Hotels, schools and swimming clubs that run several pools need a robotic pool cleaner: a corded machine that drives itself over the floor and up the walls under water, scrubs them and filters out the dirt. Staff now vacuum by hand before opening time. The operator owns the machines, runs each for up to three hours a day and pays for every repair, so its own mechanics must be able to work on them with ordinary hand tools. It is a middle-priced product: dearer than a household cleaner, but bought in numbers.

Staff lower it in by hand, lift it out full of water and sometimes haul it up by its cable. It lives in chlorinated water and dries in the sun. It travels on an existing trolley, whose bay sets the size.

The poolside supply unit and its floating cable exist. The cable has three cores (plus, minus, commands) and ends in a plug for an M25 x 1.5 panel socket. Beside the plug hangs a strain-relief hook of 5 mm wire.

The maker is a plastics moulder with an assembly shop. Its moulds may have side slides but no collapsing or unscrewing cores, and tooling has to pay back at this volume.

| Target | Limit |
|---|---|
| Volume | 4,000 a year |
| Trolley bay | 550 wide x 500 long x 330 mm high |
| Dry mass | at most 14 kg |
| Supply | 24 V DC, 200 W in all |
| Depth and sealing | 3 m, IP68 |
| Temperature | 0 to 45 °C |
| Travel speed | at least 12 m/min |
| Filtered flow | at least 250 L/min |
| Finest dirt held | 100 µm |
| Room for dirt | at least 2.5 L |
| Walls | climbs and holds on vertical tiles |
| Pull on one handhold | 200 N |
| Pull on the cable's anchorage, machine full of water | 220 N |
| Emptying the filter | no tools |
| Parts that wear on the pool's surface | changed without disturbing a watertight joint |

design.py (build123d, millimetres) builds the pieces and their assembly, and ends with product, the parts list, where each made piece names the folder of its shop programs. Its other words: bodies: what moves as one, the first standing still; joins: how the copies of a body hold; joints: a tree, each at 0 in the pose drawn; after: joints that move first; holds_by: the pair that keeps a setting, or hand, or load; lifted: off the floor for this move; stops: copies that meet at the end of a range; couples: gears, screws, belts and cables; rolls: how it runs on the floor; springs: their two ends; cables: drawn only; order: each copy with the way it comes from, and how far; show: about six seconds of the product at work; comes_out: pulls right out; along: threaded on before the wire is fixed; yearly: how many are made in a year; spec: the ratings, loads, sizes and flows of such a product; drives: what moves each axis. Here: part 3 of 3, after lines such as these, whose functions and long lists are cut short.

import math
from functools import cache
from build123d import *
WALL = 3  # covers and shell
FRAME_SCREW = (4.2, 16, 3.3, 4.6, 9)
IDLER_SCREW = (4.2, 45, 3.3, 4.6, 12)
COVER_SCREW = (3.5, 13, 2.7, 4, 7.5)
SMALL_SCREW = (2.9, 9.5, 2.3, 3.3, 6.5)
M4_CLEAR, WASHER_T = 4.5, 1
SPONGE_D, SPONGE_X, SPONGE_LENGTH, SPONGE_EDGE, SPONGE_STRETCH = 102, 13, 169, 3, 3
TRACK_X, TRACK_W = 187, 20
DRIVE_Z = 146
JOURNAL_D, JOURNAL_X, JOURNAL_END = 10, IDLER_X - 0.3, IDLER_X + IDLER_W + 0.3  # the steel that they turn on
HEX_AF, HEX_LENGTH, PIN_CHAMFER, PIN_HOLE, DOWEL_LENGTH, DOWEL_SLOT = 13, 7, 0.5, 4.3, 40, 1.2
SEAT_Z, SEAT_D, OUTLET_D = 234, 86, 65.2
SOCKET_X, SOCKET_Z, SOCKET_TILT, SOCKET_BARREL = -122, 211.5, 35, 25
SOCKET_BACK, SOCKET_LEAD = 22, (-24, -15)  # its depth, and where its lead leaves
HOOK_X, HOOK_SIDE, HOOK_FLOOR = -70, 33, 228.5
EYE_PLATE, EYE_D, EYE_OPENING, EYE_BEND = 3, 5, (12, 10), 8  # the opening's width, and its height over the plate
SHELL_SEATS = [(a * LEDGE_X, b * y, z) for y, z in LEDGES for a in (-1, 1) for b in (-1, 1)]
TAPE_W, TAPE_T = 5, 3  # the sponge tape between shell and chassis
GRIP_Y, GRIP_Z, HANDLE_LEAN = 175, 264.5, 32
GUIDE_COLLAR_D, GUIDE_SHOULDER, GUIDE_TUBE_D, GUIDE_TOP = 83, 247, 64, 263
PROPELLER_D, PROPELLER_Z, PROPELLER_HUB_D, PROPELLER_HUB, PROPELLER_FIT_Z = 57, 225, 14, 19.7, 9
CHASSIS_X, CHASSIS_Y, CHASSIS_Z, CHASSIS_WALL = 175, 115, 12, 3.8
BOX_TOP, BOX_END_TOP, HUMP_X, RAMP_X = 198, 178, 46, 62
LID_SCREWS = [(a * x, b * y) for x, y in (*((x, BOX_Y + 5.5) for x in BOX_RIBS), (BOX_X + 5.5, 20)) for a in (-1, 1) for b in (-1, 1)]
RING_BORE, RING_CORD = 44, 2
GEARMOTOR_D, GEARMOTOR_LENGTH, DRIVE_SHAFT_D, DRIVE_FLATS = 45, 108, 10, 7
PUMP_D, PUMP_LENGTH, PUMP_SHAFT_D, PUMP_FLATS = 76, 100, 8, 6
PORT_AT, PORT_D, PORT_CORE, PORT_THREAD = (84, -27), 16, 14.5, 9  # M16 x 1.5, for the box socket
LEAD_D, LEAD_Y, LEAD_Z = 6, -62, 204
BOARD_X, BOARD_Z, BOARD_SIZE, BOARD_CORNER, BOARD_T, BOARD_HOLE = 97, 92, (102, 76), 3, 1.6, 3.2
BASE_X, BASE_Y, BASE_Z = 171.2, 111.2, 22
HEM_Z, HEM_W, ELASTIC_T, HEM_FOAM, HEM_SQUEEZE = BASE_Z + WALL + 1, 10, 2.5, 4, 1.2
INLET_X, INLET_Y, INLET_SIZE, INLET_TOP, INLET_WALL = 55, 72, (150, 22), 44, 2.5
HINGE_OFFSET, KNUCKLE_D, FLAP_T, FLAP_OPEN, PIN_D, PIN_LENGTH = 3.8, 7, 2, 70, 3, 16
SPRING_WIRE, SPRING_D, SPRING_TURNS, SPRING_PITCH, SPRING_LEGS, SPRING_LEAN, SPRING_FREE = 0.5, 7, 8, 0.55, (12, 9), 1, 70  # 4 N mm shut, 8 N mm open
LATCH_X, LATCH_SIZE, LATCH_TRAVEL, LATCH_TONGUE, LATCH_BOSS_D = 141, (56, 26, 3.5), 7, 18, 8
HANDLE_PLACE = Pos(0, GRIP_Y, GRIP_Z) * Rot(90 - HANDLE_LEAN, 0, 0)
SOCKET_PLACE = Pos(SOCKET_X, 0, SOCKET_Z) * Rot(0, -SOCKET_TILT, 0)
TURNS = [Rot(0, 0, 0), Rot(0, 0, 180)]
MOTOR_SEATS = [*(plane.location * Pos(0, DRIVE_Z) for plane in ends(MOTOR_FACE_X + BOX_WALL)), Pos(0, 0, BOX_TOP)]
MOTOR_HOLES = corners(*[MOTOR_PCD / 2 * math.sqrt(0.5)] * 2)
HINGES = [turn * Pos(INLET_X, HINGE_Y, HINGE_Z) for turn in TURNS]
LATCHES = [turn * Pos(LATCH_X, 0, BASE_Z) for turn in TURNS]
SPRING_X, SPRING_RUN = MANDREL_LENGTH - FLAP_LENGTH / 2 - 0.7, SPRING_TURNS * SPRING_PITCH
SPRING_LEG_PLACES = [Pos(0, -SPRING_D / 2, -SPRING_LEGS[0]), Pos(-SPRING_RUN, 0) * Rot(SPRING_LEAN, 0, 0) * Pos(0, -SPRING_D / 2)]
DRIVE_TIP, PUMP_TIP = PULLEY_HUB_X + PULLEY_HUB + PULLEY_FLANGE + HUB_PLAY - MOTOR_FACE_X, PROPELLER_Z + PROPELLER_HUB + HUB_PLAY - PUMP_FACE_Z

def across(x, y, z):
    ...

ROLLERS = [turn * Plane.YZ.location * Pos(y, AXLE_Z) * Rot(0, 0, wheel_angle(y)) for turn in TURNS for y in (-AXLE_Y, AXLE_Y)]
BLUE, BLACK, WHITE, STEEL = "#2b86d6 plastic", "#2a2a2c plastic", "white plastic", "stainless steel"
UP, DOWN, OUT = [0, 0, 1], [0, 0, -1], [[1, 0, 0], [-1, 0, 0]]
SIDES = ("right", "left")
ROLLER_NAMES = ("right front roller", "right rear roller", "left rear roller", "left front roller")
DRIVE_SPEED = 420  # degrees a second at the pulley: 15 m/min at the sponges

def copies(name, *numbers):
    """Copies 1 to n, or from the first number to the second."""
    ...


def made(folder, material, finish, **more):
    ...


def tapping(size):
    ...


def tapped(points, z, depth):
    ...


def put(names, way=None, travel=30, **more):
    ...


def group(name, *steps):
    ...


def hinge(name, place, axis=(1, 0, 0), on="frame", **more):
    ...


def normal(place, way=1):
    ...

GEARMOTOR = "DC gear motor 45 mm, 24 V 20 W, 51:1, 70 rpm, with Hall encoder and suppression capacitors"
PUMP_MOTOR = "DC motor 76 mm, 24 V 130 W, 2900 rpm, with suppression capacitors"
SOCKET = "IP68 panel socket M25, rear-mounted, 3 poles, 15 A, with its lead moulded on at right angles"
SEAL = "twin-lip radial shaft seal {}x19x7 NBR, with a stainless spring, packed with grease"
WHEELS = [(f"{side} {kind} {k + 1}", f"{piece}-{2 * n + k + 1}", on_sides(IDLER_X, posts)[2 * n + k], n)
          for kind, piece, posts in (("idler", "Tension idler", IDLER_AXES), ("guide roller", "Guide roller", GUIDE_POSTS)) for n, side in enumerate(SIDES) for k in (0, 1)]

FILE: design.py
def motor_steps(n, motor, shaft, way):
    """Lays a motor into the box, with two guide studs that clock it and its housing until the first screws are in; a sleeve leads the lips over the shaft's flats."""
    out, inward = normal(MOTOR_SEATS[n]), normal(MOTOR_SEATS[n], -1)
    seals = copies("Drive shaft seal", 2 * n + 1, 2 * n + 2) if n < 2 else copies("Pump shaft seal", 2)
    bearing = [put([f"Bearing outer ring-{n + 1}", f"Bearing inner ring-{n + 1}"], inward)] if n < 2 else []
    screws = range(4 * n + 1, 4 * n + 5)
    return [put([motor, shaft], path=way), put(f"Housing O-ring-{n + 1}", out, 70),
            group(f"seal housing {n + 1}", put(f"Seal housing-{n + 1}"), *bearing, *[put(seal, out) for seal in seals]), put(f"@seal housing {n + 1}", out, 70),
            *[step for k in screws for step in (group(f"sealed screw {k}", put(f"Motor screw with thread lock-{k}"), put(f"Sealing washer-{k}", inward)), put(f"@sealed screw {k}", out))]]


def roller_steps(k):
    out, inward = OUT[k > 2], OUT[k <= 2]
    return [group(ROLLER_NAMES[k - 1], put(f"Belt wheel-{k}"), put(f"Wheel flange-{k}", out), put(f"Roller bush-{k}", out), put(f"Roller tube-{k}", inward),
                  put(f"Roller float-{k}", inward, 140), put(f"Sponge-{k}", inward, 190), put(f"Roller cap-{k}", inward), put(f"Roller bush-{k + 4}", inward)), put("@" + ROLLER_NAMES[k - 1], out, 240)]


def handle_steps(n):
    place = TURNS[n] * HANDLE_PLACE
    up = list(Plane(place).y_dir)
    return [group(f"handle {n + 1}", put(f"Handle half-{2 * n + 1}"), put(f"Handle half-{2 * n + 2}", normal(place, -1))), put(f"@handle {n + 1}", up),
            put(copies("Handle screw", 4 * n + 1, 4 * n + 4), [-v for v in up])]


def lead(d, finish, *points):
    return {"d": d, "finish": finish, "through": [["frame", list(at), list(way)] for at, way in points]}


# Plugs on the board, from its middle: supply, pump, right and left motor, right and left encoder
PLUGS = {"J1": (-14, -27), "J2": (-14, 27), "J3": (-43, -9), "J4": (-43, 11), "J5": (27, -31), "J6": (27, 31)}


def plug(name, dx=0, dy=0):
    return (BOARD_X + PLUGS[name][0] + dx, PLUGS[name][1] + dy, BOARD_Z + BOARD_T + 1), DOWN


product = {
    "name": "Robotic pool cleaner, corded, wall-climbing, underwater",
    "yearly": 4000,
    "pieces": {
        "Chassis": made("chassis", "ABS", BLACK),
        "Top shell": made("top_shell", "ASA", BLUE),
        "Handle half": made("handle_half", "ASA", BLUE),
        "Trim panel": made("trim_panel", "ASA", BLACK),
        "Cable hook": made("cable_hook", "stainless steel 316", STEEL),
        "Flow guide": made("flow_guide", "ASA", BLACK),
        "Side cover": made("side_cover", "ASA", "#38383a plastic"),
        "Side plate": made("side_plate", "PP-GF30", BLACK),
        "Drive cover": made("drive_cover", "ABS", BLACK),
        "Centre support": made("centre_support", "PP-GF30", BLACK),
        "Drain diaphragm": made("drain_diaphragm", "rubber EPDM", "black rubber"),
        "Axle": made("axle", "stainless steel 316", STEEL),
        "Sponge": made("sponge", "foam", "#5f6063 rubber"),  # open-cell PVA, which soaks full
        "Roller tube": made("roller_tube", "PVC", "grey plastic"),
        "Roller cap": made("roller_cap", "acetal (POM)", BLACK),
        "Belt wheel": made("belt_wheel", "acetal (POM)", WHITE),
        "Wheel flange": made("wheel_flange", "acetal (POM)", WHITE),
        "Roller bush": made("roller_bush", "acetal (POM)", WHITE),
        "Drive pulley": made("drive_pulley", "acetal (POM)", WHITE),
        "Pulley flange": made("pulley_flange", "acetal (POM)", WHITE),
        "Idler pin": made("idler_pin", "stainless steel 316", STEEL),
        "Tension idler": made("idler", "acetal (POM)", WHITE),
        "Guide roller": made("idler", "acetal (POM)", WHITE),
        "Motor box": made("motor_box", "PBT-GF30", BLACK),
        "Box lid": made("box_lid", "PBT-GF30", BLACK),
        "Seal housing": made("seal_housing", "stainless steel 316", STEEL),
        "Propeller": made("propeller", "PP-GF30", BLACK),
        "Control board": made("control_board", "FR4", "green"),
        "Float": made("float", "foam", "white plastic"),  # closed-cell foam, which stays dry
        "Roller float": made("roller_float", "foam", "white plastic"),
        "Motor guard": made("motor_guard", "PP", "light grey plastic"),
        "Base plate": made("base_plate", "ABS", "light grey plastic"),
        "Inlet flap": made("inlet_flap", "acetal (POM)", WHITE),
        "Flap spring": made("flap_spring", "stainless spring steel 301", STEEL, flexible=True),
        "Latch": made("latch", "acetal (POM)", "yellow plastic"),
        "Bag frame": made("bag_frame", "stainless steel 316", STEEL, flexible=True),
        "Filter bag saddle": made("filter_bag_saddle", "fabric", "white fabric"),  # 70 micron polyester, drawn taut
        "Filter bag end": made("filter_bag_end", "fabric", "white fabric"),
        "Track": {"bought": f"endless timing belt T10 x 1050, {TRACK_W} wide, polyurethane on aramid cords, with a ribbed back", "material": "TPU", "finish": "#eda24f plastic", "grams": 115},
        "Guide dowel": {"bought": f"ISO2338 {JOURNAL_D}x{DOWEL_LENGTH}", "material": "stainless steel 316", "finish": STEEL},
        "Gearmotor": {"bought": GEARMOTOR, "material": "steel", "finish": "zinc steel", "grams": 720, "threads": tapped(MOTOR_HOLES, 0, 8)},
        "Gearmotor shaft": {"bought": GEARMOTOR, "material": "stainless steel 316", "finish": STEEL, "grams": 45, "threads": tapped([(0, 0)], DRIVE_TIP, 12)},
        "Pump motor": {"bought": PUMP_MOTOR, "material": "steel", "finish": "blackened steel", "grams": 1950, "threads": tapped(MOTOR_HOLES, 0, 8)},
        "Pump motor shaft": {"bought": PUMP_MOTOR, "material": "stainless steel 316", "finish": STEEL, "grams": 25, "threads": tapped([(0, 0)], PUMP_TIP, 12)},
        "Bearing outer ring": {"bought": "BEARING 6800"},
        "Bearing inner ring": {"bought": "BEARING 6800"},
        "Drive shaft seal": {"bought": SEAL.format(DRIVE_SHAFT_D), "material": "rubber NBR", "finish": "black rubber", "grams": 3},
        "Pump shaft seal": {"bought": SEAL.format(PUMP_SHAFT_D), "material": "rubber NBR", "finish": "black rubber", "grams": 3},
        "Housing O-ring": {"bought": f"ORING {RING_BORE}x{RING_CORD}", "material": "rubber EPDM"},
        "Lid O-ring": {"bought": "O-ring 250x3 EPDM", "material": "rubber EPDM", "finish": "black rubber", "grams": 7},
        "Box socket": {"bought": "IP68 panel socket M16, 3 poles, 15 A, with O-ring and leads", "material": "PA6", "finish": BLACK, "grams": 12,
                       "threads": [{"male": True, "d": PORT_D, "pitch": pitch, "from": [0, 0, a], "to": [0, 0, b]} for pitch, a, b in ((1.5, 0, -PORT_THREAD), (1, 4, 13))]},
        "Lead plug": {"bought": "IP68 angled plug M16, 3 poles, 15 A, moulded on 0.4 m of 3 x 1 mm2", "material": "PA6", "finish": BLACK, "grams": 40,
                      "threads": [{"male": False, "d": PORT_D, "pitch": 1, "from": [0, 0, 5], "to": [0, 0, 13]}]},
        "Cable socket": {"bought": SOCKET, "material": "PA6", "finish": BLACK, "grams": 45,
                         "threads": [{"male": True, "d": SOCKET_BARREL, "pitch": 1.5, "from": [0, 0, -WALL], "to": [0, 0, 28]}]},
        "Socket nut": {"bought": "collar nut M25x1.5, polyamide", "material": "PA6", "finish": BLACK, "grams": 14,
                       "threads": [{"male": False, "d": SOCKET_BARREL, "pitch": 1.5, "from": [0, 0, 0], "to": [0, 0, 28]}]},
        "Desiccant pack": {"bought": "silica gel pack 25 g, self-adhesive", "material": "paper", "finish": "#c9a273 paint", "grams": 25},
        **{name: tapping(FRAME_SCREW) for name in ("Handle screw", "Hook screw", "Shell screw", "Plate screw", "Box screw")},
        "Idler screw": tapping(IDLER_SCREW),
        **{name: tapping(COVER_SCREW) for name in ("Cover screw", "Support screw", "Lid screw", "Latch screw")},
        **{name: tapping(SMALL_SCREW) for name in ("Trim screw", "Flow guide screw", "Board screw", "Guard screw")},
        "Motor screw with thread lock": {"bought": "ISO7045 M4x16", "material": "stainless steel 316", "finish": STEEL},
        "Shaft screw with thread lock": {"bought": "ISO7045 M4x10", "material": "stainless steel 316", "finish": STEEL},
        "Sealing washer": {"bought": f"self-centring bonded seal M4, 4.9 x 8.6 x {WASHER_T}, A4 with an EPDM lip that keeps it on its screw", "material": "stainless steel 316", "finish": STEEL, "grams": 0.3},
        "Shaft washer": {"bought": "wide washer 4.3 x 12 x 1, A4", "material": "stainless steel 316", "finish": STEEL, "grams": 0.8},
        "Latch washer": {"bought": "wide washer 3.7 x 16 x 1, A4", "material": "stainless steel 316", "finish": STEEL, "grams": 1.5},
        "Wave washer": {"bought": "light wave spring washer 8.4 x 16 x 0.15, 1.4 high when free, 20 N as fitted", "material": "stainless spring steel 301", "finish": STEEL, "grams": 0.3},
        "Hem elastic": {"bought": f"elastic tape {HEM_W} x {ELASTIC_T}, chlorine-proof, 900 long, 12 N as fitted", "material": "rubber", "finish": "white fabric", "grams": 20},
        "Hem seal": {"bought": f"soft EPDM sponge strip {HEM_W} x {HEM_FOAM}, cloth-faced, 1060 long", "material": "foam", "finish": "black rubber", "grams": 5},
        "Hull seal": {"bought": f"soft EPDM sponge tape {TAPE_W} x {TAPE_T}, self-adhesive, 1450 long", "material": "foam", "finish": "black rubber", "grams": 3},
        "Hinge pin": {"bought": f"grooved pin {PIN_D} x {PIN_LENGTH}, half length, A4 (ISO 8745)", "material": "stainless steel 316", "finish": STEEL, "grams": 0.9},
    },
    "bodies": {
        "frame": ["Chassis-1"],
        **{f"{side} drive": [f"{name}-{n + 1}" for name in ("Gearmotor shaft", "Bearing inner ring", "Drive pulley", "Pulley flange", "Shaft washer", "Shaft screw with thread lock")] for n, side in enumerate(SIDES)},
        **{body: [*(f"{name}-{k + 1}" for name in ("Sponge", "Roller tube", "Roller float", "Roller cap", "Belt wheel", "Wheel flange", "Roller bush")), f"Roller bush-{k + 5}"] for k, body in enumerate(ROLLER_NAMES)},
        **{body: [copy] for body, copy, _, _ in WHEELS},
        "propeller": ["Pump motor shaft-1", "Propeller-1", "Shaft washer-3", "Shaft screw with thread lock-3"],
        "base plate": ["Base plate-1", "Filter bag saddle-1", "Hem elastic-1", "Hem seal-1", *(c for name in ("Filter bag end", "Bag frame", "Wave washer", "Latch washer", "Latch screw") for c in copies(name, 2))],
        "rear flap": ["Inlet flap-1", *copies("Hinge pin", 2)],
        "front flap": ["Inlet flap-2", *copies("Hinge pin", 3, 4)],
        **{f"{side} latch": [f"Latch-{n + 1}"] for n, side in enumerate(SIDES)},
    },
    "joins": [
        ["Handle half-1", "Handle half-2", "weld"], ["Handle half-3", "Handle half-4", "weld"],
        ["Flow guide-1", "Top shell-1", "snap"],  # a twist lock with a detent
        *[[copy, "Chassis-1", "snap"] for copy in copies("Drain diaphragm", 4)],
        *[[f"Sponge-{k}", f"Roller tube-{k}", "press"] for k in range(1, 5)],  # stretched on wet, by hand
        *[[f"Roller float-{k}", f"Roller tube-{k}", "press"] for k in range(1, 5)],
        *[[copy, "Chassis-1", "press"] for copy in copies("Guide dowel", 4)],
        ["Hull seal-1", "Top shell-1", "glue"],
        *[join for k in range(1, 5) for join in ([f"Wheel flange-{k}", f"Belt wheel-{k}", "weld"], [f"Roller bush-{k}", f"Belt wheel-{k}", "snap"], [f"Roller bush-{k + 4}", f"Roller cap-{k}", "snap"],
                                                  [f"Belt wheel-{k}", f"Roller tube-{k}", "snap"], [f"Roller cap-{k}", f"Roller tube-{k}", "snap"])],
        *[join for n in (1, 2) for join in (*[[seal, f"Seal housing-{n}", "press"] for seal in copies("Drive shaft seal", 2 * n - 1, 2 * n)], [f"Bearing outer ring-{n}", f"Seal housing-{n}", "press"],
                                            [f"Pump shaft seal-{n}", "Seal housing-3", "press"], [f"Filter bag end-{n}", "Filter bag saddle-1", "sew"])],
        *[[f"Bearing inner ring-{n}", f"Gearmotor shaft-{n}", "glue"] for n in (1, 2)],  # a sliding fit with retaining compound: no force goes through the balls
        *[[copy, "Base plate-1", "snap"] for copy in copies("Bag frame", 2)],
        *[[f"Hinge pin-{k}", f"Inlet flap-{(k + 1) // 2}", "press"] for k in range(1, 5)],
        ["Hem elastic-1", "Filter bag saddle-1", "sew"], ["Hem seal-1", "Filter bag saddle-1", "sew"],
        ["Hem elastic-1", "Base plate-1", "snap"],
        ["Desiccant pack-1", "Box lid-1", "glue"],
    ],

    "joints": [
        *[hinge(f"{side} drive", place) for side, place in zip(SIDES, across(TRACK_X, 0, DRIVE_Z))],
        *[hinge(body, place * Pos(0, 0, SPONGE_X + SPONGE_LENGTH / 2)) for body, place in zip(ROLLER_NAMES, ROLLERS)],
        *[hinge(body, place) for body, _, place, _ in WHEELS],
        hinge("propeller", Pos(0, 0, PROPELLER_Z), UP),
        {"name": "base plate", "type": "slide", "on": "frame", "moves": "base plate", "at": [0, 0, BASE_Z], "axis": DOWN, "range": [0, 125], "comes_out": True, "lifted": True,
         "after": {f"{side} latch": LATCH_TRAVEL for side in SIDES}, "holds_by": ["Latch-1", "Chassis-1"]},
        *[hinge(name, place, OUT[1 - n], "base plate", range=[0, FLAP_OPEN], holds_by="load") for n, (name, place) in enumerate(zip(("rear flap", "front flap"), HINGES))],
        *[{"name": f"{side} latch", "type": "slide", "on": "base plate", "moves": f"{side} latch", "at": list(LATCHES[n].position), "axis": OUT[1 - n], "range": [0, LATCH_TRAVEL],
           "holds_by": [f"Wave washer-{n + 1}", f"Latch-{n + 1}"]} for n, side in enumerate(SIDES)],
    ],
    "stops": [
        *[{"joint": f"{side} latch", "at": at, "between": [f"Latch-{n + 1}", "Base plate-1"]} for n, side in enumerate(SIDES) for at in (0, LATCH_TRAVEL)],
        *[{"joint": name, "at": at, "between": [f"Inlet flap-{n + 1}", "Base plate-1"]} for n, name in enumerate(("rear flap", "front flap")) for at in (0, FLAP_OPEN)],
    ],
    "springs": [{"copy": f"Flap spring-{n + 1}", "from": ["base plate", list((place * Pos(SPRING_X, 0) * SPRING_LEG_PLACES[0]).position)],
                 "to": [name, list((place * Pos(SPRING_X, 0) * SPRING_LEG_PLACES[1] * Pos(0, 0, SPRING_LEGS[1])).position)]} for n, (name, place) in enumerate(zip(("rear flap", "front flap"), HINGES))],
    "couples": [
        *[{"follows": body, "drive": f"{SIDES[k // 2]} drive", "between": [f"Belt wheel-{k + 1}", f"Drive pulley-{k // 2 + 1}"], "belt": f"Track-{k // 2 + 1}"} for k, body in enumerate(ROLLER_NAMES)],
        *[{"follows": body, "drive": f"{SIDES[n]} drive", "between": [copy, f"Drive pulley-{n + 1}"], "belt": f"Track-{n + 1}", "crossed": "idler" in body} for body, copy, _, n in WHEELS],
    ],
    "drives": [
        *[{"joint": f"{side} drive", "by": [f"Gearmotor-{n + 1}", f"Gearmotor shaft-{n + 1}"], "rated": 1.6, "peak": 4.5, "speed": DRIVE_SPEED} for n, side in enumerate(SIDES)],
        {"joint": "propeller", "by": ["Pump motor-1", "Pump motor shaft-1"], "rated": 0.3, "peak": 0.5, "speed": 17400},
    ],
    "rolls": {"along": [0, -1, 0], "wheels": [[body, f"Sponge-{k + 1}"] for k, body in enumerate(ROLLER_NAMES)], "driven_by": "right front roller"},
    # Rails: 24 V, 8.3 A from the pool-side control box, which trips above that, by floating cable, cable socket, lead, lead plug and box socket to J1 (10 A) and fuse F1. Q2 blocks changed poles.
    # The drives have a rail of their own behind F2, 4 A. 5 V from U1 and 3.3 V, 0.1 A from U2 on the board; U7 is the controller.
    # Pump motor, 5.5 A, 9 A in the winding at its chopped start: low-side MOSFET Q1 with driver U6, flywheel diode, shunt and amplifier U8, plug J2, red and black leads. Its current tells a dry or a jammed pump.
    # Right and left gearmotor, 1 A, limited to 2.9 A: bridges U4 and U5, plugs J3 and J4, two-core leads. Their Hall encoders: 3.3 V and timer inputs at J5 and J6, four-core leads.
    # Amplifier U9 reads what the drives draw, and U7 throttles the pump so that the sum stays under 8.3 A: 2 + 5.5 A as rated, 5.8 + 2.4 A for the second that both drives may stall.
    # Heading and tilt: inertial sensor U3. Box temperature: thermistor TH1. Commands: LIN at 24 V on the lead's third core, J1 pin 3, transceiver U10. The stop button on the control box cuts the 24 V.
    # The leads' loops let the shell be lifted by 120 and the box's lid be lowered by 60, to reach the plugs.
    "cables": [
        lead(LEAD_D, "black rubber", ((SOCKET_PLACE * Pos(0, *SOCKET_LEAD)).position, (0, -1, 0)), ((-101, -52, 198), (1, -1, 0)), ((-60, LEAD_Y, 196), OUT[0]), ((60, LEAD_Y, 196), OUT[0]),
             ((132, -67, 197), OUT[0]), ((152, -47, 200), (0, 1, 0.15)), ((132, PORT_AT[1], LEAD_Z), OUT[1]), ((PORT_AT[0] + 28, PORT_AT[1], LEAD_Z), OUT[1])),
        lead(4.8, "black plastic", ((*PORT_AT, BOX_END_TOP - PORT_THREAD), DOWN), ((101, -31, 152), (1, -0.2, 0)), ((124, -33, 152), OUT[0]), ((140, -33, 136), DOWN), ((124, -33, 120), OUT[1]),
             ((100, -29, 118), (-1, 0.15, -0.15)), plug("J1")),
        *[lead(2.6, colour, ((PUMP_D / 2 * 0.72, PUMP_D / 2 * 0.69, z), (0.9, 0.2, 0.3)), ((58, 33 + dx, 146), (0.6, 0, 0.8)), ((78, 33 + dx, 157), OUT[0]), ((94, 33 + dx, 140), (-0.1, 0, -1)), plug("J2", dx))
          for colour, z, dx in (("red plastic", 114, 2), ("black plastic", 110, -2))],
        lead(3, "red plastic", ((50, -6, DRIVE_Z - 18.5), DOWN), ((62, -3, 116), (1, 0.3, 0)), ((88, 3, 116), OUT[0]), ((99, -8, 116), (0, -1, 0)), ((88, -19, 116), OUT[1]), ((67, -13, 111), (-1, 0.3, -0.2)), plug("J3")),
        lead(3, "grey plastic", ((50, -12, DRIVE_Z - 15.3), (0.3, -0.6, -0.7)), ((68, -22, 122), OUT[0]), ((104, -17, 119), (1, 0.4, -0.1)), ((130, -1, 116), OUT[0]), ((142, -13, 114), (0, -1, 0)),
             ((133, -26, 110), (-1, -0.6, -0.3)), plug("J5")),
        lead(3, "red plastic", ((-50, 6, DRIVE_Z - 18.5), DOWN), ((-46, 9, 103), (0.2, 0.1, -1)), ((-30, 18, 91.5), (1, 0.2, 0)), ((26, 18, 91.5), (1, 0, 0)), ((41, 16, 104), (0.2, 0, 1)), ((48, 13, 115), (1, -0.3, 0)), plug("J4")),
        lead(3, "grey plastic", ((-50, 12, DRIVE_Z - 15.3), DOWN), ((-44, 18, 103), (0.2, 0.2, -1)), ((-28, 24, 91.5), (1, 0.1, 0)), ((22, 24, 91.5), (1, 0, 0)), ((38, 22, 103), (0.4, 0, 1)),
             ((56, 20, 120), (1, 0, 0)), ((108, 24, 117), (1, 0.4, 0)), plug("J6")),
    ],
    "order": [
        group("motor unit", put("Motor box-1"), put("Box socket-1", UP),
              *[step for n in (0, 1) for step in motor_steps(n, f"Gearmotor-{n + 1}", f"Gearmotor shaft-{n + 1}", [[0, 0, -2], [-62 * OUT[n][0], 0, 0], [0, 0, -100]])],
              *motor_steps(2, "Pump motor-1", "Pump motor shaft-1", [[0, 0, -170]]),
              group("lid", put("Box lid-1"), put("Control board-1", UP), put(copies("Board screw", 4), UP), put("Desiccant pack-1", UP), put("Lid O-ring-1", UP)),
              put("@lid", DOWN, 40), put(copies("Lid screw", len(LID_SCREWS)), DOWN),
              put("Propeller-1", UP), put("Shaft washer-3", UP), put("Shaft screw with thread lock-3", UP)),
        put("Chassis-1"),
        *[step for n in (0, 1) for step in (put(copies("Drain diaphragm", 2 * n + 1, 2 * n + 2), OUT[n]), put(f"Centre support-{n + 1}", [0, OUT[n][0], 0]),
                                            put(copies("Support screw", 2 * n + 1, 2 * n + 2), [0, -OUT[n][0], 0]), put(copies("Guide dowel", 2 * n + 1, 2 * n + 2), OUT[n]))],
        put("@motor unit", UP, 160), put(copies("Box screw", 4), UP), put(copies("Float", 2), UP, 100), put(copies("Drive cover", 2), UP, 80), put("Lead plug-1", UP),
        group("top", put("Top shell-1"), put(copies("Trim panel", 2), UP), put(copies("Trim screw", 4), DOWN), put("Cable hook-1", UP), put(copies("Hook screw", 4), UP),
              put("Cable socket-1", normal(SOCKET_PLACE, -1), 60), put("Socket nut-1", normal(SOCKET_PLACE), 50), *handle_steps(0), *handle_steps(1), put("Hull seal-1", DOWN, 100)),
        put("@top", UP, 130), put(copies("Shell screw", len(SHELL_SEATS)), DOWN, 16),
        put(copies("Axle", 2), OUT[0], 250), *[step for k in range(1, 5) for step in roller_steps(k)],
        *[step for n, k in ((0, 1), (1, 2)) for step in (
            put(f"Drive pulley-{k}", OUT[n], 40), put(f"Track-{k}", in_place="wound"), put(f"Pulley flange-{k}", OUT[n]), put(f"Shaft washer-{k}", OUT[n]), put(f"Shaft screw with thread lock-{k}", OUT[n]),
            put(copies("Tension idler", 2 * k - 1, 2 * k) + copies("Guide roller", 2 * k - 1, 2 * k), OUT[n], 40), put(copies("Idler pin", 2 * k - 1, 2 * k), OUT[n]), put(f"Side plate-{k}", OUT[n]),
            put(copies("Plate screw", 2 * k - 1, 2 * k), OUT[n], 40), put(copies("Idler screw", 2 * k - 1, 2 * k), OUT[n], 70),
            put(f"Side cover-{k}", OUT[n], 60), put(copies("Cover screw", 8 * k - 7, 8 * k), OUT[n], 50))],
        put("Motor guard-1", DOWN, 130), put(copies("Guard screw", 2), DOWN),
        group("bag", put("Filter bag saddle-1"), put("Filter bag end-1", OUT[0]), put("Filter bag end-2", OUT[1]), put("Hem elastic-1", DOWN), put("Hem seal-1", DOWN)),
        *[group(f"flap {n + 1}", put(f"Inlet flap-{n + 1}"), put(f"Flap spring-{n + 1}", OUT[1 - n])) for n in (0, 1)],
        group("base", put("Base plate-1"), put("@flap 1", UP), put("@flap 2", UP), put(["Hinge pin-1", "Hinge pin-4"], OUT[0], 18), put(["Hinge pin-2", "Hinge pin-3"], OUT[1], 18),
              put(copies("Bag frame", 2), UP), put("@bag", UP, 110)),
        put("@base", DOWN, 130), *[put(f"Latch-{n + 1}", path=[[-LATCH_TRAVEL * OUT[n][0], 0, 0], [0, 0, -25]]) for n in (0, 1)],
        *[put(copies(name, 2), DOWN) for name in ("Wave washer", "Latch washer", "Latch screw")],
        put("Flow guide-1", UP, 40, turn={"at": [0, 0, SEAT_Z], "axis": UP, "angle": -27}),
        put("Flow guide screw-1", UP),
    ],
    "show": [
        {"move": {"propeller": 720, "rear flap": 60, "front flap": 60}, "seconds": 1},
        {"move": {"propeller": 2880, "right drive": 600, "left drive": 600}, "seconds": 2.5, "steady": True},
        {"move": {"propeller": 5040, "right drive": 0, "left drive": 0}, "seconds": 2.5, "steady": True},
        {"move": {"propeller": 5400, "rear flap": 0, "front flap": 0}, "seconds": 0.8},
    ],
    "spec": {"size": [490, 452, 294], "grams": 12500, "volts": 24, "watts": 200, "ip": 68, "depth_m": 3, "use": "outdoor, wet", "celsius": [0, 45], "rpm": 2900,
             "loads": [{"on": "Handle half-1", "newtons": 200, "way": UP, "at": [0, GRIP_Y, GRIP_Z + 15]},
                       {"on": "Cable hook-1", "newtons": 220, "way": UP, "at": [HOOK_X, 0, HOOK_FLOOR + EYE_PLATE + EYE_OPENING[1]]}],  # hauled out by its cable, full of water
             "flows": [{"of": "water", "bar": 0.05, "in": [INLET_X, INLET_Y, CHASSIS_Z + 4], "out": [20, 4.6, GUIDE_TOP - 4], "open": {"rear flap": FLAP_OPEN, "front flap": FLAP_OPEN}, "bore": 8}]},
}
